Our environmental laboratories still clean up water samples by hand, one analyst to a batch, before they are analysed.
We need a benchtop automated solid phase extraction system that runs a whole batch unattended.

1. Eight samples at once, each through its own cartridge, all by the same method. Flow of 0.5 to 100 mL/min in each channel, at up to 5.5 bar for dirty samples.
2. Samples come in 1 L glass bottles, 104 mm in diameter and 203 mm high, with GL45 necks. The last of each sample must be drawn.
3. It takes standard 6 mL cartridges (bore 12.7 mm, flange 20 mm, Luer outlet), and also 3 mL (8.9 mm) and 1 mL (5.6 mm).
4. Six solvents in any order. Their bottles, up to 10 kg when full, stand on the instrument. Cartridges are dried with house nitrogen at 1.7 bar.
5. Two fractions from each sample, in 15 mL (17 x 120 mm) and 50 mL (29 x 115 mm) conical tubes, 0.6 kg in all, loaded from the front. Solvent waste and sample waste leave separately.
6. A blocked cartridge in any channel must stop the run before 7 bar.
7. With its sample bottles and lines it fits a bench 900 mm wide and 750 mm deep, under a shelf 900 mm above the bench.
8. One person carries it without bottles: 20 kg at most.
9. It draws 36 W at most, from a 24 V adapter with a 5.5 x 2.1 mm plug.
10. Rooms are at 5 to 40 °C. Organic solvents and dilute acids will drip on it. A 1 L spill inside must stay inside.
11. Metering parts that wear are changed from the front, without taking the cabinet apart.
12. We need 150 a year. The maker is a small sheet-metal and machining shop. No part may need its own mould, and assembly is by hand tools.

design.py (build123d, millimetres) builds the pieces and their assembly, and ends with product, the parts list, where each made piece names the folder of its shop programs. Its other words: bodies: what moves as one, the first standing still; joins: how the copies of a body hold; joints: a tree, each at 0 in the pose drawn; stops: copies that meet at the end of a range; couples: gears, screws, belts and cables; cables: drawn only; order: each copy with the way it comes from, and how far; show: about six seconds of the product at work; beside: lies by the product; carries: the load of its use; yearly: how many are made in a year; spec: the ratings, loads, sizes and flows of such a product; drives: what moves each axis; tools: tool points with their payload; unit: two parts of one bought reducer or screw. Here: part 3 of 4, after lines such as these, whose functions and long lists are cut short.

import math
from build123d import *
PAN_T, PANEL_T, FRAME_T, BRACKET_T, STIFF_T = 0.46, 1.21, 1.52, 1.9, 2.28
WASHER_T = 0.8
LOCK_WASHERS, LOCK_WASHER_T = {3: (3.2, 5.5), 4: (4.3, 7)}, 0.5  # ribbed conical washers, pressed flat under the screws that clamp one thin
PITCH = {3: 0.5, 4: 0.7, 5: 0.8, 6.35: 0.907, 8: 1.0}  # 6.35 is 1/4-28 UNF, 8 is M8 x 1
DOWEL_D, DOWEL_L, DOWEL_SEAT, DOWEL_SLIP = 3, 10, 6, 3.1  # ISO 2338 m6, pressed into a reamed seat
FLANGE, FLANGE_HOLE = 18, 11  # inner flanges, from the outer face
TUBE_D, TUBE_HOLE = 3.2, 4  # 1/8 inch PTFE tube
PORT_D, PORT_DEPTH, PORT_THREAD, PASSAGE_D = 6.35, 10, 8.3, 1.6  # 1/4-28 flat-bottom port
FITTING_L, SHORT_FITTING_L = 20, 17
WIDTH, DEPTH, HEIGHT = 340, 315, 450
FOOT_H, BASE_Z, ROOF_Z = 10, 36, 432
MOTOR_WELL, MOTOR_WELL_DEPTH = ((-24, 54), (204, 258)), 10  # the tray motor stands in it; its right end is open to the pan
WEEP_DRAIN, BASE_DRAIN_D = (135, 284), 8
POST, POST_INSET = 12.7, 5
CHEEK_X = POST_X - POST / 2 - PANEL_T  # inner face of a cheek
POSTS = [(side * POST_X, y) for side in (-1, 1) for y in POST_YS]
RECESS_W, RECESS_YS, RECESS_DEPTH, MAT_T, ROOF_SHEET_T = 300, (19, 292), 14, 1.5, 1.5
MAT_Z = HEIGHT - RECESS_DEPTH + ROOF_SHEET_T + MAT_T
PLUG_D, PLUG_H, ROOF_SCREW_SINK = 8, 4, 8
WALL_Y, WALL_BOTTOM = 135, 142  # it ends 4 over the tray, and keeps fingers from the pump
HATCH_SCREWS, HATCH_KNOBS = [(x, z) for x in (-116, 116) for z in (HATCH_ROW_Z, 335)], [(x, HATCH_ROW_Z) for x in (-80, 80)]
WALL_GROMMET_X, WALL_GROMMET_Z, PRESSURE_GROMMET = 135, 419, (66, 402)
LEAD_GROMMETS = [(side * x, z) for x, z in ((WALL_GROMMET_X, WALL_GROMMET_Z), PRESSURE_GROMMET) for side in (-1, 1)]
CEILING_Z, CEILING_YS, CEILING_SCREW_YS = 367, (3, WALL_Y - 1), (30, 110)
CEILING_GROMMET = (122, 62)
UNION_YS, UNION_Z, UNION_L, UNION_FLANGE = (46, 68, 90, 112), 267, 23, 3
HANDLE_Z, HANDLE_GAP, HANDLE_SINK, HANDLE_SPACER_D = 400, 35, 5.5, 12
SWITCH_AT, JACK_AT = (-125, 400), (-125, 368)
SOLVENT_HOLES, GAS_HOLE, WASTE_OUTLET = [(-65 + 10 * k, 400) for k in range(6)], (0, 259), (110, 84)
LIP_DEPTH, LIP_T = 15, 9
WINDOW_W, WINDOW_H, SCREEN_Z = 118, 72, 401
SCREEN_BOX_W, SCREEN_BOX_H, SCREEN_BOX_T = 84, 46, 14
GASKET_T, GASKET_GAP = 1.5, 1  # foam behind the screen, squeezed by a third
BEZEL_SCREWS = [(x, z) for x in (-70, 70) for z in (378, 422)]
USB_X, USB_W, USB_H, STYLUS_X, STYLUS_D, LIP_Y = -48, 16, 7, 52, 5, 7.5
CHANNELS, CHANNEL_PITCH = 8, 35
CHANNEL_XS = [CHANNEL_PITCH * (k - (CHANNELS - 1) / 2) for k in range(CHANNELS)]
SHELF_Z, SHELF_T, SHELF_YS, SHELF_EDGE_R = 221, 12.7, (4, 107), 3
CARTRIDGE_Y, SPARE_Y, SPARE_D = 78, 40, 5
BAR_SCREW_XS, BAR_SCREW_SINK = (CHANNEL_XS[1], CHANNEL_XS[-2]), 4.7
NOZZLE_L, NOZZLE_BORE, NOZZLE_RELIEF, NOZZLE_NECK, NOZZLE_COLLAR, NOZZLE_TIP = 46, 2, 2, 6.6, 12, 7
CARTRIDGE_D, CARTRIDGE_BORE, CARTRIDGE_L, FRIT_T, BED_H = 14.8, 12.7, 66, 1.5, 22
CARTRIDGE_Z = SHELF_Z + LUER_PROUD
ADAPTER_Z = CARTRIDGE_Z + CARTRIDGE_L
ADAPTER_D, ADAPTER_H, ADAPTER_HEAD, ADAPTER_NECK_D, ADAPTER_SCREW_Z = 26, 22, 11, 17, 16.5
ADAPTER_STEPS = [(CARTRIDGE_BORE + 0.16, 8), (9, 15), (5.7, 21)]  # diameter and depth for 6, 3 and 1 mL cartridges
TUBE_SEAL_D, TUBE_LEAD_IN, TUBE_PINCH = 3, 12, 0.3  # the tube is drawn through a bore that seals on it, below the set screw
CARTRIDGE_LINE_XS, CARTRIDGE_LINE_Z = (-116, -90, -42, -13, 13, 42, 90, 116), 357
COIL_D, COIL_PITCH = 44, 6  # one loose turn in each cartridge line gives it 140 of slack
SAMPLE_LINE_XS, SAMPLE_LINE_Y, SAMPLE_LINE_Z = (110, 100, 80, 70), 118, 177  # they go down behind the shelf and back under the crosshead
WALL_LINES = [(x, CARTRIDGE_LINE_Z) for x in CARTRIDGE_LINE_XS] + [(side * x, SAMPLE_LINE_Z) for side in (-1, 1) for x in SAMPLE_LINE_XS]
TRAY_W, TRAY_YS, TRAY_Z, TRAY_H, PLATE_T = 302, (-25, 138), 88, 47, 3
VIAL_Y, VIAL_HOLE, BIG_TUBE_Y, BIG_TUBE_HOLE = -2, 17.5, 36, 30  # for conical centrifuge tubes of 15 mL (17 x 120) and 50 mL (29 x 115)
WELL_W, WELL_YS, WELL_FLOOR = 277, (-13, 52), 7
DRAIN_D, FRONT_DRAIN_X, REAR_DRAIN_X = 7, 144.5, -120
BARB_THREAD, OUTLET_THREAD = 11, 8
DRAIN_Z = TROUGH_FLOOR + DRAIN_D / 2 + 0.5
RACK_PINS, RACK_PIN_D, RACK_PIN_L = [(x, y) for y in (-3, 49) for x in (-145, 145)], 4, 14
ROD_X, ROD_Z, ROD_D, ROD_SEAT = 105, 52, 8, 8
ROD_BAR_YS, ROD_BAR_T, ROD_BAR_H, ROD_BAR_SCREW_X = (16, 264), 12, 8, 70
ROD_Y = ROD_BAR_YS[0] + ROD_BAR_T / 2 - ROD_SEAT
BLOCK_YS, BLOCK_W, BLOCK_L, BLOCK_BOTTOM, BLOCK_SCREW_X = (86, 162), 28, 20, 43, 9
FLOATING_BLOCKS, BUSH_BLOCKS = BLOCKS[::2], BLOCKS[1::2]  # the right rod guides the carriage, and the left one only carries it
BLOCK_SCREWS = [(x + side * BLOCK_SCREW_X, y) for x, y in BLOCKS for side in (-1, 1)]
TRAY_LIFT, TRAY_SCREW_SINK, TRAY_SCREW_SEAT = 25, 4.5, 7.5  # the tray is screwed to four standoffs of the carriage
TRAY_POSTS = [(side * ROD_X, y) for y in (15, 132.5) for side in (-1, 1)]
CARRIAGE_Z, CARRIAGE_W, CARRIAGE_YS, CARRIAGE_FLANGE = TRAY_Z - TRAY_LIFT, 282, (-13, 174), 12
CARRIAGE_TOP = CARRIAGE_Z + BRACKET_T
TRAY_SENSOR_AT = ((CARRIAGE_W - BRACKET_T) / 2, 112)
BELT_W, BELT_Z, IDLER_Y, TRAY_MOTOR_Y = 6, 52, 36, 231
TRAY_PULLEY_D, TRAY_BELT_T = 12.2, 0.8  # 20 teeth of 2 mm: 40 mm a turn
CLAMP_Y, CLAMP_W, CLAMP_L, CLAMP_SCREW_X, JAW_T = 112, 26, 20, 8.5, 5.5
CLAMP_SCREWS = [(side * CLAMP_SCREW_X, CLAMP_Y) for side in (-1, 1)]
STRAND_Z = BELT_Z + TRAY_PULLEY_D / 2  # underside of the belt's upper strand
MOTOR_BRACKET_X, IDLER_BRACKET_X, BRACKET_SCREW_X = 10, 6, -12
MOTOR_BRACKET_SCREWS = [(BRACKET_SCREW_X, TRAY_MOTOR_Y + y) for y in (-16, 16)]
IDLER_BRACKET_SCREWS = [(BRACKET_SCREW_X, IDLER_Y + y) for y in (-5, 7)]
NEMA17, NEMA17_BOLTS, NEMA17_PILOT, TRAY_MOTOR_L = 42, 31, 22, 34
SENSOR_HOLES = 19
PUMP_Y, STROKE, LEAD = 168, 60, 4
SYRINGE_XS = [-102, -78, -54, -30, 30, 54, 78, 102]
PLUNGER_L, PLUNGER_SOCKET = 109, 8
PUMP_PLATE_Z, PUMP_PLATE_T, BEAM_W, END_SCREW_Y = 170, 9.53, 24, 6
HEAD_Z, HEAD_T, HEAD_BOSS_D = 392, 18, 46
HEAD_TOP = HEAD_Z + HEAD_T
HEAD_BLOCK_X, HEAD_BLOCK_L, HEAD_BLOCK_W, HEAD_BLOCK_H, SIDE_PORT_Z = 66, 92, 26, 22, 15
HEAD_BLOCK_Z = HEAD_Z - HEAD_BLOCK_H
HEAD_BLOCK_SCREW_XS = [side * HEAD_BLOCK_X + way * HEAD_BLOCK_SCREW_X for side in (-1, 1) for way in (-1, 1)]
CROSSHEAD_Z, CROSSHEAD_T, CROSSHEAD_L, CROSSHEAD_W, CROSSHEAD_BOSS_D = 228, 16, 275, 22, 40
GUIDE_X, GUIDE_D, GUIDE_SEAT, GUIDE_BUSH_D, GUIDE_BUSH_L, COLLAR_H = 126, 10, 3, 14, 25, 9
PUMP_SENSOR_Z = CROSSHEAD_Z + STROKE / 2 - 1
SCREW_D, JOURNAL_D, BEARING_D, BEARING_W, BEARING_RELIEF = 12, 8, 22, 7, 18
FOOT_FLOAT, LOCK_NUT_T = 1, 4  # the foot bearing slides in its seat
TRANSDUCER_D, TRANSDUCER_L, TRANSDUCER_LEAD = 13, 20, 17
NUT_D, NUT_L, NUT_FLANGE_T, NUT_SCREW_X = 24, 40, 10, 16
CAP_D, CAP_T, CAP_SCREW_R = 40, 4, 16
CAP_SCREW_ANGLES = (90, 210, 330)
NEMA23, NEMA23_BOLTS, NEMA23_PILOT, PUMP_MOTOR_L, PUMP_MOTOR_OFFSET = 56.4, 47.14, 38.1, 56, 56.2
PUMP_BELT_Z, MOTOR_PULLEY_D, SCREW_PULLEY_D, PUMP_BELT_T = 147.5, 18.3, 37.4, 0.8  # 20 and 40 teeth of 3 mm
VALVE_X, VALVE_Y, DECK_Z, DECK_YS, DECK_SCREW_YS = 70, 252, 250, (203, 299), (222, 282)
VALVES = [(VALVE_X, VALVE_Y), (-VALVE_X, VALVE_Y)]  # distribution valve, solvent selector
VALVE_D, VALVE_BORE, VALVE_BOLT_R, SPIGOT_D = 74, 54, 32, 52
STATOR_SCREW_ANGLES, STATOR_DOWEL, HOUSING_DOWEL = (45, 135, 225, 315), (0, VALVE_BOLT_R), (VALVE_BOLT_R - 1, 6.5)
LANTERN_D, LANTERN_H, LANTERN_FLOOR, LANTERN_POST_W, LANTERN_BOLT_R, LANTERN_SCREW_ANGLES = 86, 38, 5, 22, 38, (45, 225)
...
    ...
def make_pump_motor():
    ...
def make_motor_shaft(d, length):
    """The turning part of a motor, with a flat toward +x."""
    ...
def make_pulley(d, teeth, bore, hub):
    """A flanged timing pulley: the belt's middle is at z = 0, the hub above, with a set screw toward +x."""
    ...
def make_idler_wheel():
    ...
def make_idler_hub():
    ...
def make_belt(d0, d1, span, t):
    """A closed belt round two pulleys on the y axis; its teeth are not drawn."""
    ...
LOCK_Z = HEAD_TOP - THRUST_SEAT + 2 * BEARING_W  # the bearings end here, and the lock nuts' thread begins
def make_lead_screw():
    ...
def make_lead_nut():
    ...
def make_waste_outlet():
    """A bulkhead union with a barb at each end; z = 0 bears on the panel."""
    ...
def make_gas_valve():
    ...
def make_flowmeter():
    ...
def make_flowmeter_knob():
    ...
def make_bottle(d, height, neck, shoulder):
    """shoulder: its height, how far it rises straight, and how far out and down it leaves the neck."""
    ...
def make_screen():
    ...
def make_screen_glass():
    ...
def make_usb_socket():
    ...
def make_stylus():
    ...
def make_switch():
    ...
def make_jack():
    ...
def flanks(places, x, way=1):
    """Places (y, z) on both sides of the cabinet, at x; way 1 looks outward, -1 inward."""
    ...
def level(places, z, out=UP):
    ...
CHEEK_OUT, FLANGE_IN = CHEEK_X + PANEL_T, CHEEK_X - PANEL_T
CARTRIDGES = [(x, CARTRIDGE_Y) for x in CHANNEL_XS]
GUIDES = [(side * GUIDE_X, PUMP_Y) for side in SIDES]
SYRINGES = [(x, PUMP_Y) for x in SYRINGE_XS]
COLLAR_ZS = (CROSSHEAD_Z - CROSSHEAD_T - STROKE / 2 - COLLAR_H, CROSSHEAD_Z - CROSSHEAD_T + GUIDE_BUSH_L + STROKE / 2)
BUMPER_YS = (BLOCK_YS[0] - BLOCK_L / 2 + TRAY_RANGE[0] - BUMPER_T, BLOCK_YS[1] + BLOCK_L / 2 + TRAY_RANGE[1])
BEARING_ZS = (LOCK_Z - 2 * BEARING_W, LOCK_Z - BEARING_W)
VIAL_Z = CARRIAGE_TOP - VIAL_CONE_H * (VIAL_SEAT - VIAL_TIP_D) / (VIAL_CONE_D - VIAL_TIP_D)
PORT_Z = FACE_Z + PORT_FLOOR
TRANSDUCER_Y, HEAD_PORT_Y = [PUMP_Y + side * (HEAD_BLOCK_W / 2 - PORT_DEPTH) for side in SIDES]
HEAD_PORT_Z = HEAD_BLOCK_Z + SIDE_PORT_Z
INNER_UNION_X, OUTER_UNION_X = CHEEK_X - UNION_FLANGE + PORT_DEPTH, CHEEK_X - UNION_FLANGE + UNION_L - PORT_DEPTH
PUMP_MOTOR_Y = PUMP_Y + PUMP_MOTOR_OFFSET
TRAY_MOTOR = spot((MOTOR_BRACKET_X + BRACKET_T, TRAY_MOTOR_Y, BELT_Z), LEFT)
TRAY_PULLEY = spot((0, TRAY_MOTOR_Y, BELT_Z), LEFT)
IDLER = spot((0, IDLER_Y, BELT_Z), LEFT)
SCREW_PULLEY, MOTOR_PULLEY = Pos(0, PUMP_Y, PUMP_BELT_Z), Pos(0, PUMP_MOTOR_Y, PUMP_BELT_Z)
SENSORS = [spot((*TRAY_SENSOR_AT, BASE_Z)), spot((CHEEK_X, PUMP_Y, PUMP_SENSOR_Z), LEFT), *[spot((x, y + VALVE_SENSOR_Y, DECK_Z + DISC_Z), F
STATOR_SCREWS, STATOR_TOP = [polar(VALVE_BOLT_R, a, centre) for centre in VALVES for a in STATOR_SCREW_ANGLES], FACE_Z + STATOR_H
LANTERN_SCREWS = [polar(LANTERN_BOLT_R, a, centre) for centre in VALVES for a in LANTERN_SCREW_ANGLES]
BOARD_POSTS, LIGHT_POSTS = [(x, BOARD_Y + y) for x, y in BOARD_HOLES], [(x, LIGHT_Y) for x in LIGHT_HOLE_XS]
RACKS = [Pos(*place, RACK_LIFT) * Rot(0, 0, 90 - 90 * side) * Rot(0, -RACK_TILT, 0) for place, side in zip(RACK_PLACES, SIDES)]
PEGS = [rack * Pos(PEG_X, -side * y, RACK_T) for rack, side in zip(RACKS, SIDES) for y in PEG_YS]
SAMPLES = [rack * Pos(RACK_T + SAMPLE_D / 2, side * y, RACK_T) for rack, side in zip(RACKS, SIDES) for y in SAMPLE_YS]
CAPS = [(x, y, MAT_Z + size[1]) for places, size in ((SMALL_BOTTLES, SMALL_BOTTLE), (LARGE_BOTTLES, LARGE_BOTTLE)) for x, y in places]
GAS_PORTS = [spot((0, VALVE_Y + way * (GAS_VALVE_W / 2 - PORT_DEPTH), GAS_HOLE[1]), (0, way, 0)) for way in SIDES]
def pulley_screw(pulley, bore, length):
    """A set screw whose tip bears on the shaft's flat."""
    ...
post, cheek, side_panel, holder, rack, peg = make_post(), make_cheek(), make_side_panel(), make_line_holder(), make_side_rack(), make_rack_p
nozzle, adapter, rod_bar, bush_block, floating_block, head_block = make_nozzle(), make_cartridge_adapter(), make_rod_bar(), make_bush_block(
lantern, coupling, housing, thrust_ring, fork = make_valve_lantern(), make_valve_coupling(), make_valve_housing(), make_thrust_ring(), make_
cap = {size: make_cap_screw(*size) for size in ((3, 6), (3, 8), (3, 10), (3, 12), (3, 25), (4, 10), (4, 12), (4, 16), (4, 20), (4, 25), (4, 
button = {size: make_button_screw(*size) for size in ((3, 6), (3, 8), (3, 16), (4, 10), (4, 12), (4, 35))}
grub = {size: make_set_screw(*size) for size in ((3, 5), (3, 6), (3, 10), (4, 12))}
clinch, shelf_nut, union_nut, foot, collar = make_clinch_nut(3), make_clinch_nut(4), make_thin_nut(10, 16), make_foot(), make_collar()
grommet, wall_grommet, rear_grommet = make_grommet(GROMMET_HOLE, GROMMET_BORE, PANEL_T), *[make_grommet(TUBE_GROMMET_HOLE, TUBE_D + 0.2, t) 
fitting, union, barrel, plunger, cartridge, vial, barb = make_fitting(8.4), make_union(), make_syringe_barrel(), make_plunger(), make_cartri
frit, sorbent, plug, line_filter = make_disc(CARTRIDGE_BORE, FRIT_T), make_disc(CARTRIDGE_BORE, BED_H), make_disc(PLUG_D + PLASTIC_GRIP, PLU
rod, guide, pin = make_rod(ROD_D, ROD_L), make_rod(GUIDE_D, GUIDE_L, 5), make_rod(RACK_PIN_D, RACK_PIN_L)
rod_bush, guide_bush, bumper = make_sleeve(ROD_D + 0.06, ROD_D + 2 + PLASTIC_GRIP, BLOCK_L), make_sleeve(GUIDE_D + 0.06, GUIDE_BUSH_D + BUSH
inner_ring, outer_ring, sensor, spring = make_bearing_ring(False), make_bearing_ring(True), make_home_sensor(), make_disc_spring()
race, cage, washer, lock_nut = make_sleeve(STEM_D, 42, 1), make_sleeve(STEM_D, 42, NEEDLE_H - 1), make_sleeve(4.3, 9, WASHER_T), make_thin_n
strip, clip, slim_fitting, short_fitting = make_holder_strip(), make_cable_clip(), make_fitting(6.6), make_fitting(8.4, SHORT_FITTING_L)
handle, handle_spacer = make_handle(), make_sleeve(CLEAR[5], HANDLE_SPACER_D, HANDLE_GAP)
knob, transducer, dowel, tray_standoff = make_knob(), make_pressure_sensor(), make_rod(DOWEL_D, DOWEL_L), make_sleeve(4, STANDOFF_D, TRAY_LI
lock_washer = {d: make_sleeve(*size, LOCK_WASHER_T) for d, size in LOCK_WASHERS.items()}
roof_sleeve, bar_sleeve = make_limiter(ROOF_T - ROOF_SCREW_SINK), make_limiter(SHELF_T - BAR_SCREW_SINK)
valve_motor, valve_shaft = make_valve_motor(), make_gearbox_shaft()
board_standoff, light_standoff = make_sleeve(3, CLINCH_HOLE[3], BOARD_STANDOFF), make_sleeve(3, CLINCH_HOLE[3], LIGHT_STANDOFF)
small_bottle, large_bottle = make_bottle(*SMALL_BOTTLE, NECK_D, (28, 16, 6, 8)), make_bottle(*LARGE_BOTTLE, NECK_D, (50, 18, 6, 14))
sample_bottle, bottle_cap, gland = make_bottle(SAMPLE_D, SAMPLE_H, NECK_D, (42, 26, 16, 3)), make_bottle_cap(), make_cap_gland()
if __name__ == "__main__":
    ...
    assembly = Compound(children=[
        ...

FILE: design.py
        *[p * button[3, 8] for p in flanks(POST_HOLES, WIDTH / 2)],  # Panel screw
        *[p * handle_spacer for p in flanks(HANDLE_HOLES, WIDTH / 2)],  # Handle spacer
        *[p * handle for p in flanks([(DEPTH / 2, HANDLE_Z)], WIDTH / 2 + HANDLE_GAP)],  # Handle
        *[p * cap[5, 55] for p in flanks(HANDLE_HOLES, WIDTH / 2 + HANDLE_GAP + POST - HANDLE_SINK)],  # Handle screw
        Pos(0, 0, ROOF_Z) * make_roof(),  # Roof-1
        Pos(0, 0, MAT_Z - MAT_T - ROOF_SHEET_T) * make_roof_sheet(),  # Roof sheet-1
        Pos(0, 0, MAT_Z - MAT_T) * make_roof_mat(),  # Roof mat-1
        *[p * roof_sleeve for p in level(POSTS, HEIGHT - ROOF_SCREW_SINK)],  # Roof sleeve
        *[p * cap[4, 20] for p in level(POSTS, HEIGHT - ROOF_SCREW_SINK)],  # Roof screw
        *[p * plug for p in level(POSTS, HEIGHT - PLUG_H)],  # Screw plug
        Pos(0, WALL_Y, 0) * make_splash_wall(),  # Splash wall-1
        Pos(0, WALL_Y, 0) * make_hatch(),  # Hatch-1
        *[spot((x, WALL_Y + PANEL_T, z), BACK) * clinch for x, z in HATCH_SCREWS],  # Hatch nut
        *[spot((x, WALL_Y - PANEL_T, z), FRONT) * lock_washer[3] for x, z in HATCH_SCREWS],  # Hatch lock washer
        *[spot((x, WALL_Y - PANEL_T - LOCK_WASHER_T, z), FRONT) * button[3, 6] for x, z in HATCH_SCREWS],  # Hatch screw
        *[spot((x, WALL_Y - PANEL_T, z), FRONT) * knob for x, z in HATCH_KNOBS],  # Hatch knob
        *[spot((x, WALL_Y, z), BACK) * button[3, 6] for x, z in HATCH_KNOBS],  # Knob screw
        Pos(0, 0, CEILING_Z) * make_ceiling(),  # Ceiling-1
        Pos(0, 0, DECK_Z) * make_valve_deck(),  # Valve deck-1
        *[p * clinch for p in flanks(WALL_HOLES, FLANGE_IN, -1) + flanks(CEILING_HOLES, FLANGE_IN, -1) + flanks(DECK_HOLES, FLANGE_IN, -1)],  # Flange nut
        *[p * button[3, 6] for p in flanks(WALL_HOLES, CHEEK_OUT) + flanks(CEILING_HOLES, CHEEK_OUT) + flanks(DECK_HOLES, CHEEK_OUT)],  # Flange screw
        *[spot((x, WALL_Y + PANEL_T / 2, z), FRONT) * grommet for x, z in LEAD_GROMMETS],  # Grommet
        spot((*CEILING_GROMMET, CEILING_Z + PANEL_T / 2)) * grommet,  # Grommet-5
        *[spot((x, WALL_Y + PANEL_T / 2, z), FRONT) * wall_grommet for x, z in WALL_LINES],  # Wall grommet
        *[spot((x, DEPTH - FRAME_T / 2, z), BACK) * rear_grommet for x, z in SOLVENT_HOLES + [GAS_HOLE]],  # Rear grommet
        spot((WASTE_OUTLET[0], DEPTH, WASTE_OUTLET[1]), BACK) * make_waste_outlet(),  # Waste outlet-1
        spot((WASTE_OUTLET[0], DEPTH - FRAME_T, WASTE_OUTLET[1]), FRONT) * union_nut,  # Outlet nut-1
        Pos(0, 0, 0) * make_bezel(),  # Bezel-1
        Pos(0, -GASKET_GAP, SCREEN_Z) * make_screen(),  # Touchscreen-1
        Pos(0, -GASKET_GAP, SCREEN_Z) * make_screen_glass(),  # Screen glass-1
        spot((0, 0, SCREEN_Z), FRONT) * make_screen_gasket(),  # Screen gasket-1
        *[spot((x, FRAME_T, z), BACK) * lock_washer[3] for x, z in BEZEL_SCREWS],  # Bezel lock washer
        *[spot((x, FRAME_T + LOCK_WASHER_T, z), BACK) * button[3, 6] for x, z in BEZEL_SCREWS],  # Bezel screw
        Pos(USB_X, LIP_Y, HEIGHT) * make_usb_socket(),  # USB socket-1
        Pos(STYLUS_X, LIP_Y, HEIGHT) * make_stylus(),  # Stylus-1
        Pos(0, BOARD_Y, BOARD_Z) * make_controller(),  # Controller-1
        *[p * board_standoff for p in level(BOARD_POSTS, CEILING_Z)],  # Board standoff
        spot((0, LIGHT_Y, LIGHT_Z), DOWN) * make_light_bar(),  # Light bar-1
        *[p * light_standoff for p in level(LIGHT_POSTS, CEILING_Z + PANEL_T, DOWN)],  # Light standoff
        *[p * button[3, 6] for p in level(BOARD_POSTS, BOARD_Z + BOARD_T) + level(LIGHT_POSTS, LIGHT_Z - BOARD_T, DOWN)],  # Board screw
        spot((SWITCH_AT[0], DEPTH, SWITCH_AT[1]), BACK) * make_switch(),  # Power switch-1
        spot((JACK_AT[0], DEPTH, JACK_AT[1]), BACK) * make_jack(),  # Power jack-1
        spot((JACK_AT[0], DEPTH - FRAME_T, JACK_AT[1]), FRONT) * make_thin_nut(8, 13),  # Jack nut-1
        Pos(METER_X, DEPTH, METER_Z) * make_flowmeter_bracket(),  # Flowmeter bracket-1
        Pos(METER_X, METER_Y, METER_Z) * make_flowmeter(),  # Flowmeter-1
        spot((METER_X, METER_Y - METER_T / 2, METER_Z + KNOB_Z), FRONT) * make_flowmeter_knob(),  # Flowmeter knob-1
        *[spot((x, DEPTH - FRAME_T, z), FRONT) * clinch for x, z in METER_BRACKET_SCREWS],  # Flowmeter nut
        *[spot((x, DEPTH + STIFF_T, z), BACK) * button[3, 6] for x, z in METER_BRACKET_SCREWS],  # Flowmeter screw
        *[spot((METER_X + side * METER_SCREW_X, METER_Y, METER_Z - STIFF_T), DOWN) * button[3, 8] for side in SIDES],  # Flowmeter foot screw
        *[p * union for p in flanks(UNION_HOLES, CHEEK_X)],  # Union
        *[p * union_nut for p in flanks(UNION_HOLES, CHEEK_OUT)],  # Union nut
        *[p * short_fitting for p in flanks(UNION_HOLES, INNER_UNION_X, -1)],  # Short fitting
        *[p * fitting for p in flanks(UNION_HOLES, OUTER_UNION_X)],  # Union fitting
        Pos(0, 0, SHELF_Z) * make_shelf(),  # Shelf-1
        Pos(0, 0, SHELF_Z - SHELF_T) * make_shelf_bar(),  # Shelf bar-1
        *[spot((x, SPARE_Y, SHELF_Z - SHELF_T - PANEL_T), DOWN) * shelf_nut for x in BAR_SCREW_XS],  # Bar nut
        *[spot((x, SPARE_Y, SHELF_Z - BAR_SCREW_SINK)) * bar_sleeve for x in BAR_SCREW_XS],  # Bar sleeve
        *[spot((x, SPARE_Y, SHELF_Z - BAR_SCREW_SINK)) * cap[4, 12] for x in BAR_SCREW_XS],  # Bar screw
        *[p * button[4, 12] for p in flanks(SHELF_HOLES, CHEEK_OUT)],  # Shelf screw
        *[p * nozzle for p in level(CARTRIDGES, SHELF_Z)],  # Nozzle
        *[p * cartridge for p in level(CARTRIDGES, CARTRIDGE_Z)],  # Cartridge
        *[p * frit for z in (1, 1 + FRIT_T + BED_H) for p in level(CARTRIDGES, CARTRIDGE_Z + z)],  # Frit
        *[p * sorbent for p in level(CARTRIDGES, CARTRIDGE_Z + 1 + FRIT_T)],  # Sorbent
        *[p * adapter for p in level(CARTRIDGES, ADAPTER_Z)],  # Cartridge adapter
        *[spot((x, y - TUBE_D / 2 + TUBE_PINCH - 10, ADAPTER_Z + ADAPTER_SCREW_Z), FRONT) * grub[3, 10] for x, y in CARTRIDGES],  # Adapter screw
        *[p * fork for p in level(CARTRIDGES, ADAPTER_Z)],  # Cartridge clip
        *[Pos(0, y, BASE_Z) * Rot(0, 0, turn) * rod_bar for y, turn in zip(ROD_BAR_YS, (0, 180))],  # Rod bar
        *[spot((side * ROD_BAR_SCREW_X, y, BASE_Z + ROD_BAR_H)) * cap[4, 16] for y in ROD_BAR_YS for side in SIDES],  # Rod bar screw
        *[spot((side * ROD_X, ROD_Y, ROD_Z), BACK) * rod for side in SIDES],  # Tray rod
        *[spot((side * ROD_X, y, ROD_Z), BACK) * bumper for y in BUMPER_YS for side in SIDES],  # Bumper
        *[p * bush_block for p in level(BUSH_BLOCKS, ROD_Z)],  # Bush block
        *[spot((x, y - BLOCK_L / 2, ROD_Z), BACK) * rod_bush for x, y in BUSH_BLOCKS],  # Tray bush
        *[p * floating_block for p in level(FLOATING_BLOCKS, ROD_Z)],  # Floating block
        Pos(0, 0, CARRIAGE_TOP) * make_carriage(),  # Carriage-1
        *[p * tray_standoff for p in level(TRAY_POSTS, CARRIAGE_Z)],  # Tray standoff
        *[p * cap[3, 10] for p in level(BLOCK_SCREWS, CARRIAGE_TOP)],  # Block screw
        Pos(0, CLAMP_Y, STRAND_Z + TRAY_BELT_T) * make_belt_block(),  # Belt block-1
        Pos(0, CLAMP_Y, STRAND_Z) * make_belt_jaw(),  # Belt jaw-1
        *[p * cap[3, 12] for p in level(CLAMP_SCREWS, CARRIAGE_TOP)],  # Belt screw
        Pos(0, TRAY_MOTOR_Y, BASE_Z - MOTOR_WELL_DEPTH) * make_motor_bracket(),  # Motor bracket-1
        Pos(0, IDLER_Y, BASE_Z) * make_idler_bracket(),  # Idler bracket-1
        *[p * cap[4, 10] for p in level(MOTOR_BRACKET_SCREWS, BASE_Z - MOTOR_WELL_DEPTH + BRACKET_T) + level(IDLER_BRACKET_SCREWS, BASE_Z + BRACKET_T)],  # Bracket screw
        TRAY_MOTOR * make_tray_motor(),  # Tray motor-1
        TRAY_MOTOR * make_motor_shaft(5, 24),  # Tray motor shaft-1
        *[TRAY_MOTOR * Pos(x, y, BRACKET_T) * cap[3, 6] for x, y in square(NEMA17_BOLTS)],  # Tray motor screw
        TRAY_PULLEY * make_pulley(TRAY_PULLEY_D, 20, 5, 16),  # Tray pulley-1
        pulley_screw(TRAY_PULLEY, 5, 5) * grub[3, 5],  # Tray pulley screw-1
        IDLER * make_idler_wheel(),  # Idler-1
        IDLER * make_idler_hub(),  # Idler hub-1
        IDLER * Pos(0, 0, 5.5) * button[3, 16],  # Idler screw-1
        spot((IDLER_BRACKET_X + BRACKET_T, IDLER_Y, BELT_Z), RIGHT) * clinch,  # Idler nut-1
        Pos(0, IDLER_Y, BELT_Z) * Rot(0, 90, 0) * make_belt(TRAY_PULLEY_D, TRAY_PULLEY_D, TRAY_MOTOR_Y - IDLER_Y, TRAY_BELT_T),  # Tray belt-1
        Pos(0, 0, TRAY_Z) * make_tray(),  # Tray-1
        *[p * cap[4, 16] for p in level(TRAY_POSTS[:2], TRAY_Z + WELL_FLOOR)],  # Tray front screw
        *[p * cap[4, 50] for p in level(TRAY_POSTS[2:], TRAY_Z + TRAY_H - TRAY_SCREW_SINK)],  # Tray rear screw
        Pos(0, 0, TRAY_Z + TRAY_H) * make_rack_plate(),  # Rack plate-1
        *[p * pin for p in level(RACK_PINS, TRAY_Z + TRAY_H + PLATE_T - RACK_PIN_L)],  # Rack pin
        spot((FRONT_DRAIN_X, TRAY_YS[0], TRAY_Z + DRAIN_Z), FRONT) * barb,  # Drain barb-1
        spot((REAR_DRAIN_X, TRAY_YS[1], TRAY_Z + DRAIN_Z), BACK) * barb,  # Drain barb-2
        *[Pos(x, VIAL_Y, VIAL_Z) * vial for x in CHANNEL_XS],  # Collection tube
        *[p * sensor for p in SENSORS],  # Home sensor
        *[p * Pos(x, 0, 3) * cap[3, 10] for p in SENSORS[:1] + SENSORS[2:] for x in about(SENSOR_HOLES)],  # Sensor screw
        *[SENSORS[1] * Pos(x, 0, 3) * cap[3, 6] for x in about(SENSOR_HOLES)],  # Pump sensor screw
        *[spot((CHEEK_OUT, y, z), RIGHT) * clinch for y, z in PUMP_SENSOR_HOLES],  # Sensor nut
        Pos(0, PUMP_Y, PUMP_PLATE_Z) * make_pump_plate(),  # Pump plate-1
        Pos(0, PUMP_Y, HEAD_Z) * make_head_plate(),  # Head plate-1
        *[p * lock_washer[4] for p in flanks(PUMP_HOLES, CHEEK_OUT)],  # Pump lock washer
        *[p * button[4, 10] for p in flanks(PUMP_HOLES, CHEEK_OUT + LOCK_WASHER_T)],  # Pump screw
        *[p * guide for p in level(GUIDES, PUMP_PLATE_Z - GUIDE_SEAT)],  # Guide shaft
        *[p * cap[5, 16] for p in level(GUIDES, PUMP_PLATE_Z - PUMP_PLATE_T, DOWN)],  # Guide foot screw
        *[p * cap[5, 20] for p in level(GUIDES, HEAD_TOP - 6)],  # Guide head screw
        *[p * collar for z in COLLAR_ZS for p in level(GUIDES, z)],  # Stop collar
        Pos(0, PUMP_Y, CROSSHEAD_Z) * make_crosshead(),  # Crosshead-1
        *[p * guide_bush for p in level(GUIDES, CROSSHEAD_Z - CROSSHEAD_T)],  # Guide bush
        Pos(0, PUMP_Y, CROSSHEAD_Z - CROSSHEAD_T) * make_lead_nut(),  # Lead nut-1
        *[Pos(side * NUT_SCREW_X, PUMP_Y, CROSSHEAD_Z) * cap[4, 20] for side in SIDES],  # Lead nut screw
        Pos(0, PUMP_Y, 0) * make_lead_screw(),  # Lead screw-1
        *[Pos(0, PUMP_Y, z) * outer_ring for z in BEARING_ZS],  # Thrust bearing outer
        *[Pos(0, PUMP_Y, z) * inner_ring for z in BEARING_ZS],  # Thrust bearing inner
        Pos(0, PUMP_Y, PUMP_PLATE_Z - BEARING_W + FOOT_FLOAT) * outer_ring,  # Foot bearing outer-1
        Pos(0, PUMP_Y, PUMP_PLATE_Z - BEARING_W + FOOT_FLOAT) * inner_ring,  # Foot bearing inner-1
        *[Pos(0, PUMP_Y, LOCK_Z + z) * lock_nut for z in (0, LOCK_NUT_T)],  # Lock nut
        Pos(0, PUMP_Y, LOCK_Z) * make_bearing_cap(),  # Bearing cap-1

        *[p * cap[3, 12] for p in level([polar(CAP_SCREW_R, a, (0, PUMP_Y)) for a in CAP_SCREW_ANGLES], LOCK_Z + CAP_T)],  # Cap screw
        Pos(0, PUMP_MOTOR_Y, PUMP_PLATE_Z) * Rot(180, 0, 0) * make_pump_motor(),  # Pump motor-1
        Pos(0, PUMP_MOTOR_Y, PUMP_PLATE_Z) * Rot(180, 0, 0) * make_motor_shaft(6.35, 24),  # Pump motor shaft-1
        *[Pos(x, PUMP_MOTOR_Y + y, PUMP_PLATE_Z + 5) * cap[4, 12] for x, y in square(NEMA23_BOLTS)],  # Pump motor screw
        MOTOR_PULLEY * make_pulley(MOTOR_PULLEY_D, 20, 6.35, 18),  # Motor pulley-1
        SCREW_PULLEY * make_pulley(SCREW_PULLEY_D, 40, JOURNAL_D, 20),  # Screw pulley-1
        pulley_screw(MOTOR_PULLEY, 6.35, 6) * grub[3, 6],  # Pump pulley screw-1
        pulley_screw(SCREW_PULLEY, JOURNAL_D, 6) * grub[3, 6],  # Pump pulley screw-2
        SCREW_PULLEY * make_belt(SCREW_PULLEY_D, MOTOR_PULLEY_D, PUMP_MOTOR_OFFSET, PUMP_BELT_T),  # Pump belt-1
        *[Pos(side * HEAD_BLOCK_X, PUMP_Y, HEAD_BLOCK_Z) * head_block for side in SIDES],  # Head block
        *[Pos(x, PUMP_Y, HEAD_TOP - 6) * cap[4, 20] for x in HEAD_BLOCK_SCREW_XS],  # Head block screw
        *[p * barrel for p in level(SYRINGES, HEAD_BLOCK_Z)],  # Syringe barrel
        *[p * plunger for p in level(SYRINGES, CROSSHEAD_Z - PLUNGER_SOCKET)],  # Plunger
        *[spot((x, y - 4 - 6, CROSSHEAD_Z - PLUNGER_SOCKET / 2), FRONT) * grub[3, 6] for x, y in SYRINGES],  # Plunger screw
        *[spot((x, HEAD_PORT_Y, HEAD_PORT_Z), BACK) * fitting for x in SYRINGE_XS],  # Syringe fitting
        *[spot((x, TRANSDUCER_Y, HEAD_PORT_Z), FRONT) * transducer for x in SYRINGE_XS],  # Pressure sensor
        *[p * lantern for p in level(VALVES, DECK_Z)],  # Valve lantern
        *[p * clinch for p in level(LANTERN_SCREWS, DECK_Z - PANEL_T, DOWN)],  # Lantern nut
        *[p * cap[3, 8] for p in level(LANTERN_SCREWS, DECK_Z + LANTERN_FLOOR)],  # Lantern screw
        *[p * valve_motor for p in level(VALVES, DECK_Z)],  # Valve motor
        *[p * valve_shaft for p in level(VALVES, DECK_Z)],  # Valve motor shaft
        *[p * cap[3, 10] for p in level([polar(GEARBOX_BOLT_R, a, centre) for centre in VALVES for a in GEARBOX_BOLT_ANGLES], DECK_Z + LANTERN_FLOOR)],  # Gearbox screw
        *[p * coupling for p in level(VALVES, DECK_Z + COUPLING_Z)],  # Valve coupling
        *[spot((x, y - GEARBOX_SHAFT_D / 2 - 12, DECK_Z + COUPLING_Z + COUPLING_SCREW_Z), FRONT) * grub[4, 12] for x, y in VALVES],  # Coupling screw
        *[p * housing for p in level(VALVES, HOUSING_Z)],  # Valve housing
        *[Pos(x + side * VALVE_BOLT_R, y, HOUSING_Z + HOUSING_H - HOUSING_SCREW_SINK) * cap[3, 25] for x, y in VALVES for side in SIDES],  # Housing screw
        *[p * Pos(*at, z - DOWEL_SEAT) * dowel for at, z in ((HOUSING_DOWEL, HOUSING_Z), (STATOR_DOWEL, HOUSING_Z + HOUSING_H)) for p in level(VALVES, 0)],  # Valve dowel
        *[p * spring for p in level(VALVES, SPRING_Z, DOWN) + level(VALVES, SPRING_Z)],  # Disc spring
        *[p * race for p in level(VALVES, NEEDLE_Z)],  # Needle race
        *[p * cage for p in level(VALVES, NEEDLE_Z + 1)],  # Needle cage
        *[p * thrust_ring for p in level(VALVES, FACE_Z - ROTOR_T - RING_T) + level(VALVES, NEEDLE_Z - RING_T)],  # Thrust ring
        Pos(*VALVES[0], FACE_Z) * make_distribution_rotor(),  # Distribution rotor-1
        Pos(*VALVES[1], FACE_Z) * make_selector_rotor(),  # Selector rotor-1
        Pos(*VALVES[0], FACE_Z) * make_distribution_stator(),  # Distribution stator-1
        Pos(*VALVES[1], FACE_Z) * make_selector_stator(),  # Selector stator-1
        *[p * washer for p in level(STATOR_SCREWS, STATOR_TOP)],  # Stator washer
        *[p * cap[4, 25] for p in level(STATOR_SCREWS, STATOR_TOP + WASHER_T)],  # Stator screw
        *[Pos(*centre, 0) * p * slim_fitting for centre, places in zip(VALVES, (DISTRIBUTION_PORTS, SELECTOR_PORTS)) for p in level(places, PORT_Z)],  # Valve fitting
        Pos(0, VALVE_Y, DECK_Z) * make_gas_valve(),  # Gas valve-1
        *[spot((side * GAS_VALVE_SCREW_X, VALVE_Y, DECK_Z - PANEL_T), DOWN) * button[3, 6] for side in SIDES],  # Gas valve screw
        *[p * fitting for p in GAS_PORTS],  # Gas fitting
        *[Pos(side * WALL_GROMMET_X, DECK_YS[0], DECK_Z - FLANGE_HOLE) * clip for side in SIDES],  # Cable clip
        *[p * rack for p in RACKS],  # Side rack
        *[p * peg for p in PEGS],  # Rack peg
        *[p * spot((0, 0, -RACK_T), DOWN) * button[4, 10] for p in PEGS],  # Peg screw
        *[p * sample_bottle for p in SAMPLES],  # Sample bottle
        *[p * Pos(0, 0, FILTER_Z) * line_filter for p in SAMPLES],  # Line filter
        *[p * small_bottle for p in level(SMALL_BOTTLES, MAT_Z)],  # Small bottle
        *[p * large_bottle for p in level(LARGE_BOTTLES, MAT_Z)],  # Large bottle
        Pos(*OPEN_BOTTLE_AT, MAT_Z) * make_bottle(*OPEN_BOTTLE, 28, (34, 20, 14, 3)),  # Open bottle-1
        *[Pos(p) * bottle_cap for p in CAPS],  # Bottle cap
        *[Pos(x, y, z + CAP_TOP) * gland for x, y, z in CAPS],  # Cap gland
    ])


# ---- Tubes and leads ----
OVER_VALVES = PORT_Z + FITTING_L + 11  # the lowest level from which a tube can bend down into a valve


def run(d, finish, corners, r=None):
    """A tube or lead along straights, with a bend at each corner; a fourth number in a corner is its own radius."""
    points = [Vector(*c[:3]) for c in corners]
    ways = [(b - a).normalized() for a, b in zip(points, points[1:])]
    through = [(points[0], ways[0])]
    for corner, point, before, after in zip(corners[1:], points[1:], ways, ways[1:]):
        cut = (corner[3] if len(corner) > 3 else r or 3.2 * d) * math.tan(math.radians(before.get_angle(after)) / 2)
        through += [(point - before * cut, before), (point + after * cut, after)] if cut > 0.5 else [(point, after)]
    through.append((points[-1], ways[-1]))
    return {"d": d, "finish": finish, "through": [["frame", [round(v, 2) for v in p], [round(v, 3) for v in way]] for p, way in through]}


def tube(*corners):
    return run(TUBE_D, "white plastic", corners)


def into_port(valve, port, z):
    """Down from z into a valve's fitting."""
    x, y = VALVES[valve][0] + port[0], VALVES[valve][1] + port[1]
    return (x, y, z), (x, y, PORT_Z + FITTING_L)


def channel_lines(k):
    """Syringe line, cartridge line, sample line inside and outside, and dip tube of one channel."""
    side, row, group = SIDES[k // 4], k % 4, (4, 3, 2, 1, 5, 6, 0, 7)[k]
    x, gap, y, behind = CHANNEL_XS[k], CARTRIDGE_LINE_XS[k], UNION_YS[row], PUMP_Y + 28
    bottle = [tuple((SAMPLES[k] * Pos(lean, 0, z)).position) for lean, z in ((0, FILTER_Z + 60), (0, FILTER_Z + FILTER_L - FILTER_SOCKET), (0, FILTER_Z + FILTER_SOCKET), (0, SAMPLE_H - 50), (11 - SAMPLE_D / 2, 4))]
    over, high, lane = HEAD_PORT_Z + 3.5 * (3 - row if side < 0 else 0), OVER_VALVES + 3.5 * (4 - row), side * SAMPLE_LINE_XS[row]
    coil = [(x + math.copysign(COIL_PITCH * n / 4, gap - x), CARTRIDGE_Y + COIL_D * aft, CARTRIDGE_LINE_Z - COIL_D * low, COIL_D / 2 - 1) for n, (aft, low) in enumerate(((0, 0), (1, 0), (1, 1), (0, 1), (0, 0)))]
    inner = INNER_UNION_X - SHORT_FITTING_L
    flank = side * (inner - 9.7)  # along the cheek, wide of the outer cartridge
    to_back = [(flank, y, UNION_Z, 9.6), (flank, SHELF_YS[1] + 4, 231 + 12 * row)] if row < 3 else [(side * 126, y, UNION_Z)]
    return [tube((SYRINGE_XS[k], HEAD_PORT_Y + FITTING_L, HEAD_PORT_Z), (SYRINGE_XS[k], behind + 5, HEAD_PORT_Z), (SYRINGE_XS[k], behind + 22, over), *into_port(0, SYRINGE_PORTS[group], over)),
            tube((x, CARTRIDGE_Y, ADAPTER_Z - ADAPTER_STEPS[-1][1]), *coil, (gap, WALL_Y - 10, CARTRIDGE_LINE_Z), (gap, behind + 4, CARTRIDGE_LINE_Z), (gap, behind + 20, OVER_VALVES), *into_port(0, CARTRIDGE_PORTS[group], OVER_VALVES)),
            tube((side * inner, y, UNION_Z), *to_back, (lane, SAMPLE_LINE_Y, 208 + 4 * row), (lane, SAMPLE_LINE_Y, SAMPLE_LINE_Z), (lane, behind - 2, SAMPLE_LINE_Z), (lane, behind - 2, high), *into_port(0, SAMPLE_PORTS[group], high)),
            tube((side * (OUTER_UNION_X + FITTING_L), y, UNION_Z), (side * 212, y, UNION_Z, 22), (*bottle[0], 22), bottle[1]), tube(*bottle[2:])]


def solvent_line(k, x, y, mouth, lean):
    (hole_x, z), bundle, fan = SOLVENT_HOLES[k], -48 + TUBE_D * k, (-175, -150, -62, -48, -30, 40)[k]
    return tube((x, y, MAT_Z + 6), (x, y, mouth + 22, 40), (x + lean, y + 15, 770, 45), (fan, DEPTH + 30, 770, 45), (bundle, DEPTH + 30, 580, 80), (hole_x, DEPTH + 30, 450, 80), (hole_x, DEPTH + 30, z, 20), (hole_x, DEPTH - 18, z), *into_port(1, SOURCE_PORTS[SOLVENT_PORTS[k]], z - 4 * k))


def weep_line(side):
    """From a valve's housing, down behind the deck and through the base."""
    x, y, z = side * VALVE_X, DECK_YS[1] + 7, HOUSING_Z + WEEP_Z
    return tube((x, VALVE_Y + VALVE_BORE / 2 + 1, z), (x, y, z), (x, y, 215), (side * WEEP_DRAIN[0], WEEP_DRAIN[1], 140), (side * WEEP_DRAIN[0], WEEP_DRAIN[1], BASE_Z - 5))


def plug_at(socket, z, pin=0):
    """Up from a socket of the controller to z; pin is the wire's place along the plug."""
    x, y = SOCKETS[socket]
    return (x + pin, BOARD_Y + y, BOARD_Z + BOARD_T + 6), (x + pin, BOARD_Y + y, z)


def lead(d, socket, side, k, way, pin=0):
    """From the controller through a grommet, in its k-th place, and on by way(x, y, z) from where it turns down behind the pump."""
    x, z = polar(4, 60 * k, (side * WALL_GROMMET_X, WALL_GROMMET_Z))
    return run(d, "black rubber", [*plug_at(socket, z, pin), (x, BOARD_Y + SOCKETS["supply"][1], z), *way(x, PUMP_Y + 20 + 2 * k, z)])


def down_to(level_z, *rest):
    """Down to level_z and on through corners; None keeps the lead's own x or y."""
    return lambda x, y, z: [(x, y, z), (x, y, level_z), *[(x if a is None else a, y if b is None else b, c) for a, b, c in rest]]


def valve_leads(name, side):
    motor_z, sensor_y, sensor_z = DECK_Z - GEARBOX_L - VALVE_MOTOR_L / 2, VALVE_Y + VALVE_SENSOR_Y - 1.8, DECK_Z + DISC_Z
    return [lead(3.5, f"{name} motor", side, 0, down_to(motor_z, (None, VALVE_Y, motor_z), (side * (VALVE_X + NEMA17 / 2), VALVE_Y, motor_z))),
            lead(2.5, f"{name} home", side, 1, down_to(sensor_z, (None, sensor_y, sensor_z), (side * (VALVE_X + 3.5), sensor_y, sensor_z)))]


def pressure_lead(k):
    """Up from a sensor, through the grommet on its side, and down into its socket."""
    x, y = SYRINGE_XS[k], TRANSDUCER_Y - TRANSDUCER_LEAD
    middle = math.copysign(PRESSURE_GROMMET[0], x)
    lane, z = middle + math.copysign(2.8, x - middle), PRESSURE_GROMMET[1] + (2.8 if k % 4 in (0, 3) else -2.8)
    return run(2, "black rubber", [*plug_at(f"pressure {k + 1}", z), (lane, WALL_Y - 38 + 4 * (k % 4), z), (lane, WALL_Y + 6, z), (x, y, z), (x, y, HEAD_PORT_Z + TRANSDUCER_D / 2)])


def hose(*through):
    """A drain hose through (body, point, direction)."""
    return {"d": 12, "finish": "black rubber", "through": [[body, list(point), list(way)] for body, point, way in through]}


def on_barb(body, x, y, z, way, start=4):
    """The straight end of a hose that is pushed onto a barb."""
    return [(body, (x, y + way[1] * (start + along), z), way) for along in (0, 18)]


HOSE_Z, METER_BACK, TRAY_MOTOR_X = TRAY_Z + DRAIN_Z, METER_Y + METER_T / 2 + 12, MOTOR_BRACKET_X + BRACKET_T + TRAY_MOTOR_L / 2
SWITCH_Y, JACK_Y, GAS_Y = DEPTH - 17, DEPTH - 13, GAS_VALVE_W / 2 - PORT_DEPTH + FITTING_L
tubes = [line for k in range(CHANNELS) for line in channel_lines(k)]
tubes += [solvent_line(k, *start) for k, start in enumerate([(*CAPS[0], -45), (*CAPS[1], -45), (*CAPS[2], -28), (*CAPS[3], -16)] + [(OPEN_BOTTLE_AT[0] + x, OPEN_BOTTLE_AT[1], MAT_Z + OPEN_BOTTLE[1], 55 + 5 * x) for x in (-3, 3)])]
tubes += [tube(*into_port(1, (0, 0), 408)[::-1], *into_port(0, (0, 0), 408)), *map(weep_line, SIDES),
          tube((0, VALVE_Y - GAS_Y, GAS_HOLE[1]), (0, VALVE_Y - GAS_Y - 16, GAS_HOLE[1]), (0, VALVE_Y - GAS_Y - 16, OVER_VALVES + 7), *into_port(1, SOURCE_PORTS[GAS_PORT], OVER_VALVES + 7)),
          tube((METER_X, METER_BACK - 10, METER_Z + METER_PORT_ZS[1]), (METER_X, METER_BACK + 25, METER_Z + METER_PORT_ZS[1], 18), (0, METER_BACK + 25, GAS_HOLE[1], 18), (0, VALVE_Y + GAS_Y, GAS_HOLE[1])),
          run(GAS_HOSE_D, "white plastic", [(METER_X, METER_BACK - 10, METER_Z + METER_PORT_ZS[0]), (METER_X, METER_BACK + 22, METER_Z + METER_PORT_ZS[0]), (228, METER_BACK + 12, 408, 70), (236, METER_BACK + 12, 290, 70), (150, METER_BACK + 50, 3, 30), (150, METER_BACK + 110, 3)]),
          hose(*on_barb("tray", FRONT_DRAIN_X, TRAY_YS[0], HOSE_Z, FRONT), ("frame", (151, -150, 6), FRONT), ("frame", (153, -175, 6), FRONT)),
          # The rear hose falls across the cabinet in an S, 315 long, whose two bends take up the tray's travel with radii of 50 and more
          hose(*on_barb("tray", REAR_DRAIN_X, TRAY_YS[1], HOSE_Z, BACK), ("frame", (-5, 225, 93), (0.96, -0.28, -0.06)), *on_barb("frame", WASTE_OUTLET[0], DEPTH, WASTE_OUTLET[1], BACK, -OUTLET_THREAD - 18)),
          hose(*on_barb("frame", WASTE_OUTLET[0], DEPTH, WASTE_OUTLET[1], BACK), ("frame", (WASTE_OUTLET[0], DEPTH + 140, 6), BACK))]
leads = [*valve_leads("distribution", 1), *valve_leads("selector", -1),
         lead(3.5, "pump motor", 1, 2, down_to(195, (None, 216, 195), (NEMA23 / 2, 216, 195))),
         lead(2.5, "pump home", 1, 3, down_to(315, (CHEEK_X - 1.8, PUMP_Y, 285), (CHEEK_X - 1.8, PUMP_Y, PUMP_SENSOR_Z + 3.5))),
         lead(3.5, "tray motor", 1, 4, down_to(160, (None, 274, 160), (None, 274, 66), (TRAY_MOTOR_X, 274, 66), (TRAY_MOTOR_X, TRAY_MOTOR_Y + NEMA17 / 2, 66))),
         lead(2.5, "tray home", 1, 5, down_to(154, (146, 260, 154), (146, 260, 68), (146, 226, 68), (146, 226, BASE_Z + 1.5), (TRAY_SENSOR_AT[0], 150, BASE_Z + 1.5), (TRAY_SENSOR_AT[0], TRAY_SENSOR_AT[1] + 3.5, BASE_Z + 1.5))),
         lead(2.5, "gas valve", -1, 2, down_to(332, (None, 208.5, 332), (-6, 208.5, 332), (-6, VALVE_Y, 332), (-6, VALVE_Y, DECK_Z + 46))),
         lead(2, "supply", -1, 4, lambda x, y, z: [(x, 240, z), (SWITCH_AT[0] - 3.5, 275, SWITCH_AT[1]), (SWITCH_AT[0] - 3.5, SWITCH_Y, SWITCH_AT[1])], pin=-2),
         lead(2, "supply", -1, 5, lambda x, y, z: [(x, 225, z), (JACK_AT[0] - 2, 275, JACK_AT[1]), (JACK_AT[0] - 2, JACK_Y, JACK_AT[1])], pin=2),
         *map(pressure_lead, range(CHANNELS)),
         run(2, "red plastic", [(JACK_AT[0] + 1, JACK_Y, JACK_AT[1]), (JACK_AT[0] + 1, 284, JACK_AT[1]), (SWITCH_AT[0] + 3.5, 284, SWITCH_AT[1]), (SWITCH_AT[0] + 3.5, SWITCH_Y, SWITCH_AT[1])]),
         run(3.5, "black rubber", [*plug_at("screen", 410), (SOCKETS["screen"][0], 95, 410), (14, 95, 410), (14, SCREEN_BOX_T + GASKET_GAP, 410)]),  # its loop lets the front come 130 forward
         run(3, "black rubber", [(USB_X, LIP_Y, HEIGHT - LIP_T), (USB_X, LIP_Y, 415), (USB_X, 34, 415), (-36, 34, 395), (-36, SCREEN_BOX_T, 395)]),
         run(2.5, "black rubber", [*plug_at("light", 402), (*CEILING_GROMMET, 402), (*CEILING_GROMMET, LIGHT_Z - 5), (LIGHT_SOCKET_X, LIGHT_Y + 5, LIGHT_Z - 5)])]


# ---- Product ----
def made(name, material, finish, **more):
    return {name: {"folder": name.lower().replace(" ", "_"), "material": material, "finish": finish, **more}}


def bought(name, what, finish=None, material=None, grams=None, **more):
    return {name: {"bought": what, **{k: v for k, v in (("finish", finish), ("material", material), ("grams", grams)) if v}, **more}}


def standard(what, *names):
    """Screws, nuts and pins are stainless."""
    return {name: {"bought": what, **({"finish": "stainless steel"} if what.startswith("ISO") else {})} for name in names}


def thread(male, d, start, end, pitch=None):
    return {"male": male, "d": d, "pitch": pitch or PITCH[d], "from": list(start), "to": list(end)}


def tapped_in(places, d, z0, z1):
    return [thread(False, d, (x, y, z0), (x, y, z1)) for x, y in places]


def some(name, first, last=None):
    """Copies 1 to first, or first to last."""
    return [f"{name}-{k}" for k in (range(first, last + 1) if last else range(1, first + 1))]


def pairs(firsts, seconds, how):
    return [[a, b, how] for a, b in zip(firsts, seconds * len(firsts) if len(seconds) == 1 else seconds)]


def put(copies, way=None, travel=30, **more):
    return {"put": [copies] if isinstance(copies, str) else copies, **({"from": list(way), "travel": travel} if way else {}), **more}


def both_sides(name, first, each, way=1, travel=20):
    """Copies from first on, each on the left and as many on the right, put in from outside (1) or inside (-1)."""
    return [put(some(name, first + k * each, first + (k + 1) * each - 1), (side * way, 0, 0), travel) for k, side in enumerate(SIDES)]


def group(name, *steps):
    return {"group": name, "steps": list(steps)}


def joint(name, kind, at, axis, **more):
    return {"name": name, "type": kind, "on": "frame", "moves": name, "at": list(at), "axis": list(axis), **more}


def flow(valve, inlet, outlet, opened, shut, of="water", bar=1):
    """A way through a valve, from one port's passage to another's."""
    ends = [[round(VALVES[valve][0] + x, 2), round(VALVES[valve][1] + y, 2), round(PORT_Z - 0.2, 2)] for x, y in (inlet, outlet)]
    return {"of": of, "bar": bar, "in": ends[0], "out": ends[1], "open": opened, "shut": shut, "bore": 0.9}


def valve_steps(k, kind):
    n = k + 1
    return [group(f"valve drive {n}", put(f"Valve lantern-{n}"), put(f"Valve dowel-{n}", UP), put([f"Valve motor-{n}", f"Valve motor shaft-{n}"], DOWN), put(some("Gearbox screw", 4 * k + 1, 4 * n), UP),
                  put(f"Home sensor-{k + 3}", FRONT, 12), put(some("Sensor screw", 2 * k + 3, 2 * k + 4), FRONT, 12), put(f"Valve coupling-{n}", UP), put(f"Coupling screw-{n}", FRONT)),
            group(f"valve housing {n}", put(f"Valve housing-{n}"), put(f"Valve dowel-{n + 2}", UP)),
            put(f"@valve drive {n}", UP, 90), put(some("Lantern screw", 2 * k + 1, 2 * n), UP), put(f"@valve housing {n}", UP), put(some("Housing screw", 2 * k + 1, 2 * n), UP, 50),
            *[put(copy, UP, 45) for copy in (f"Disc spring-{n}", f"Disc spring-{n + 2}", f"Thrust ring-{n + 2}", [f"Needle race-{n}", f"Needle cage-{n}"], f"Thrust ring-{n}")], put(f"{kind} rotor-1", UP, 60),
            put(f"{kind} stator-1", UP), put(some("Stator washer", 4 * k + 1, 4 * n), UP), put(some("Stator screw", 4 * k + 1, 4 * n), UP)]


def cheek_steps(k):
    n, side = k + 1, SIDES[k]
    out, inward = (side, 0, 0), (-side, 0, 0)
    sensor = [put(some("Sensor nut", 2), out), put("Home sensor-2", inward), put(some("Pump sensor screw", 2), inward)] if side > 0 else []
    unions = some("Union", 4 * k + 1, 4 * n), some("Union nut", 4 * k + 1, 4 * n)
    return [group(f"cheek {n}", put(f"Cheek-{n}"), *sensor, put(unions[0], inward), *[put(nut, out) for nut in unions[1]]),
            put(f"@cheek {n}", UP, 400), *[put(some(name, 6 * k + 1, 6 * n), inward, 12) for name in ("Cheek lock washer", "Cheek screw")]]


def cartridge_steps(n):
    return [group(f"cartridge {n}", put([f"Cartridge-{n}", f"Frit-{n}", f"Sorbent-{n}", f"Frit-{n + CHANNELS}"]), put(f"Cartridge adapter-{n}", UP), put(f"Adapter screw-{n}", FRONT, 15), put(f"Cartridge clip-{n}", BACK, 20)),
            put(f"@cartridge {n}", path=[[0, 0, 10], [0, -110, 0]])]


def outside_steps(k):
    n, side = k + 1, SIDES[k]
    return [group(f"side {n}", put(f"Side panel-{n}"), put(some("Line holder", 4 * k + 1, 4 * n), (side, 0, 0)), put(f"Holder strip-{n}", (-side, 0, 0)), put(some("Holder screw", 4 * k + 1, 4 * n), (-side, 0, 0))), put(f"@side {n}", (side, 0, 0))]


def rack_steps(k):
    n = k + 1
    axis = tuple(round(v, 5) for v in Plane(RACKS[k]).z_dir)
    return [group(f"rack {n}", put(f"Side rack-{n}"), put(some("Rack peg", 2 * k + 1, 2 * n), axis), put(some("Peg screw", 2 * k + 1, 2 * n), [-v for v in axis])), put(f"@rack {n}", UP, 50),
            put(some("Sample bottle", 4 * k + 1, 4 * n), axis, 40), put(some("Line filter", 4 * k + 1, 4 * n), axis)]


SHEET, BAR, WHITE, BLACK, SILVER = "aluminium 5052-H32", "aluminium 6061-T6", "white paint", "black paint", "aluminium"
CARTRIDGE_UNIT, SYRINGE_UNIT = "SPE cartridge 6 mL, 1 g of C18 silica between two PE frits", "instrument syringe 10 mL, 60 mm stroke, 1/4-28 end, PTFE tip"
SCREW_UNIT, IDLER_UNIT = "ball screw 12 x 4 with machined ends and flange nut 24 x 40, its flange tapped M4", "idler pulley for 6 mm belt, with ball bearings and spacer hub"
PUMP_UNIT, TRAY_UNIT = "stepper motor NEMA 23, 56 long, 24 V 1.5 A, 1.16 N m", "stepper motor NEMA 17, 34 long, 24 V 0.8 A, 0.26 N m"
VALVE_UNIT, METER_UNIT = "geared stepper motor NEMA 17, 40 long, with 27:1 planetary gearbox 42 dia and keyed shaft, 24 V 1 A, 7 N m", "acrylic gas flowmeter 0 to 25 L/min with needle valve"
SCREEN_UNIT, THRUST_UNIT = "touchscreen panel computer 5 inch, resistive, 5 V 3 W", "angular contact ball bearing 708, 8 x 22 x 7"
NEEDLE_UNIT = "needle thrust bearing AXK 2542 between two washers AS 2542"
FITTING = dict(what="flangeless nut and ferrule 1/4-28 for 1/8 inch tube", finish="white plastic", material="acetal (POM)", grams=1, threads=[thread(True, PORT_D, (0, 0, 3.2), (0, 0, 11))])
LOCK_WASHER = dict(what="ribbed conical lock washer M3, 3.2 x 5.5 x 0.5", finish="stainless steel", material="stainless spring steel 301", grams=0.06)
GLASS = dict(finish="clear", material="glass")

product = {
    "name": "Automated solid phase extraction system",
    "yearly": 150,
    "pieces": {
        **made("Drip pan", "stainless steel 304", "stainless steel"), **made("Base", "HDPE", "white plastic"), **made("Post", BAR, SILVER), **made("Cheek", SHEET, "#d5dbe6 paint"),
        **made("Side panel", SHEET, WHITE), **made("Front frame", SHEET, BLACK), **made("Rear panel", SHEET, WHITE), **made("Roof", "HDPE", "white plastic"),
        **made("Roof sheet", "stainless steel 304", "stainless steel"), **made("Roof mat", "rubber EPDM", "black rubber"), **made("Splash wall", SHEET, "grey paint"), **made("Hatch", SHEET, "grey paint"), **made("Ceiling", SHEET, SILVER), **made("Valve deck", SHEET, SILVER),
        **made("Bezel", BAR, SILVER), **made("Line holder", "acetal (POM)", "white plastic"), **made("Holder strip", SHEET, SILVER), **made("Handle", BAR, SILVER), **made("Handle spacer", BAR, SILVER),
        **made("Screen gasket", "foam", "black foam"), **made("Flowmeter bracket", "stainless steel 304", "stainless steel"),
        **made("Side rack", "stainless steel 304", "stainless steel"), **made("Rack peg", "acetal (POM)", "black plastic"),
        **made("Shelf", "PP", "white plastic", threads=tapped_in(CARTRIDGES, 8, 0, -SHELF_T)), **made("Shelf bar", SHEET, SILVER),
        **made("Nozzle", "PPS-GF40", "#b8a482 plastic", threads=[thread(True, 8, (0, 0, 0), (0, 0, NOZZLE_RELIEF - SHELF_T))]), **made("Cartridge adapter", "PTFE", "white plastic"),
        **made("Cartridge clip", "stainless spring steel 301", "stainless steel", flexible=True),
        **made("Tray", "PP", "white plastic"), **made("Rack plate", "PP", "#dcdcd8 plastic"), **made("Carriage", SHEET, BLACK), **made("Rod bar", "acetal (POM)", "black plastic"),
        **made("Bush block", "acetal (POM)", "black plastic"), **made("Belt block", "acetal (POM)", "black plastic"), **made("Belt jaw", BAR, SILVER),
        **made("Motor bracket", SHEET, SILVER), **made("Idler bracket", SHEET, SILVER),
        **made("Pump plate", BAR, SILVER), **made("Head plate", BAR, SILVER), **made("Bearing cap", BAR, SILVER), **made("Head block", "PPS-GF40", "#b8a482 plastic"), **made("Crosshead", BAR, SILVER),
        **made("Valve lantern", BAR, SILVER), **made("Valve coupling", BAR, SILVER), **made("Valve housing", BAR, SILVER), **made("Thrust ring", BAR, SILVER),
        **made("Distribution rotor", "PTFE", "white plastic"), **made("Selector rotor", "PTFE", "white plastic"),
        **made("Distribution stator", "PPS-GF40", "#b8a482 plastic"), **made("Selector stator", "PPS-GF40", "#b8a482 plastic"),
        **made("Controller", "FR4", "green plastic"), **made("Light bar", "FR4", "white plastic"),
        **made("Floating block", "acetal (POM)", "black plastic"),
        **standard("ISO7380 M3x6", "Flange screw", "Bezel screw", "Board screw", "Flowmeter screw", "Gas valve screw", "Knob screw"), **bought("Hatch screw", "ISO7380 M3x6", "blackened steel"),
        **standard("ISO7380 M3x8", "Cheek screw", "Panel screw", "Flowmeter foot screw"),
        **standard("ISO7380 M3x16", "Idler screw"), **standard("ISO7380 M4x10", "Peg screw", "Pump screw"), **standard("ISO7380 M4x12", "Shelf screw", "Holder screw"), **standard("ISO7380 M4x35", "Base screw"),
        **standard("ISO4762 M3x6", "Tray motor screw", "Pump sensor screw"), **standard("ISO4762 M3x8", "Lantern screw"), **standard("ISO4762 M3x10", "Block screw", "Sensor screw", "Gearbox screw"),
        **standard("ISO4762 M3x12", "Belt screw", "Cap screw"), **standard("ISO4762 M3x25", "Housing screw"), **standard("ISO4762 M4x10", "Bracket screw"), **standard("ISO4762 M4x12", "Pump motor screw"),
        **bought("Bar screw", "ISO4762 M4x12", "blackened steel"),
        **standard("ISO4762 M4x25", "Stator screw"), **standard("ISO4762 M4x20", "Roof screw", "Lead nut screw", "Head block screw"), **standard("ISO4762 M4x16", "Rod bar screw", "Tray front screw"), **standard("ISO4762 M4x50", "Tray rear screw"),
        **standard("ISO4762 M5x16", "Guide foot screw"), **standard("ISO4762 M5x20", "Guide head screw"), **standard("ISO4762 M5x55", "Handle screw"),
        **standard("ISO4026 M3x5", "Tray pulley screw"), **standard("ISO4026 M3x6", "Pump pulley screw", "Plunger screw"), **bought("Adapter screw", "ISO4026 M3x10", "blackened steel"),
        **standard("ISO4026 M4x12", "Coupling screw"), **standard("ISO7089 M4", "Stator washer"), **standard("NYLON M4", "Pan seal"), **standard("ISO2338 3x10", "Valve dowel"), **standard("STANDOFF M4x25", "Tray standoff"),
        **bought("Cheek lock washer", **LOCK_WASHER), **bought("Bezel lock washer", **LOCK_WASHER), **bought("Hatch lock washer", **LOCK_WASHER | {"finish": "blackened steel"}),
        **bought("Pump lock washer", **LOCK_WASHER | {"what": "ribbed conical lock washer M4, 4.3 x 7 x 0.5", "grams": 0.1}),
        **bought("Roof sleeve", "headed compression limiter sleeve for M4, 4.5 x 6.5 x 10, knurled", "stainless steel", "stainless steel 303", 1.5),
        **bought("Bar sleeve", "headed compression limiter sleeve for M4, 4.5 x 6.5 x 8, knurled", "blackened steel", "stainless steel 303", 1.2),
        **bought("Rack pin", "grooved pin 4 x 14", "stainless steel", "stainless steel 303", 1.4),
        **standard("CLINCH M3", "Flange nut", "Flowmeter nut", "Idler nut", "Sensor nut", "Lantern nut", "Hatch nut"), **standard("CLINCH M4", "Bar nut"),
        **standard("STANDOFF M3x10", "Board standoff"), **standard("STANDOFF M3x6", "Light standoff"), **standard("ISO4035 M8x1", "Jack nut", "Lock nut"), **standard("ISO4035 M10x0.75", "Union nut", "Outlet nut"),
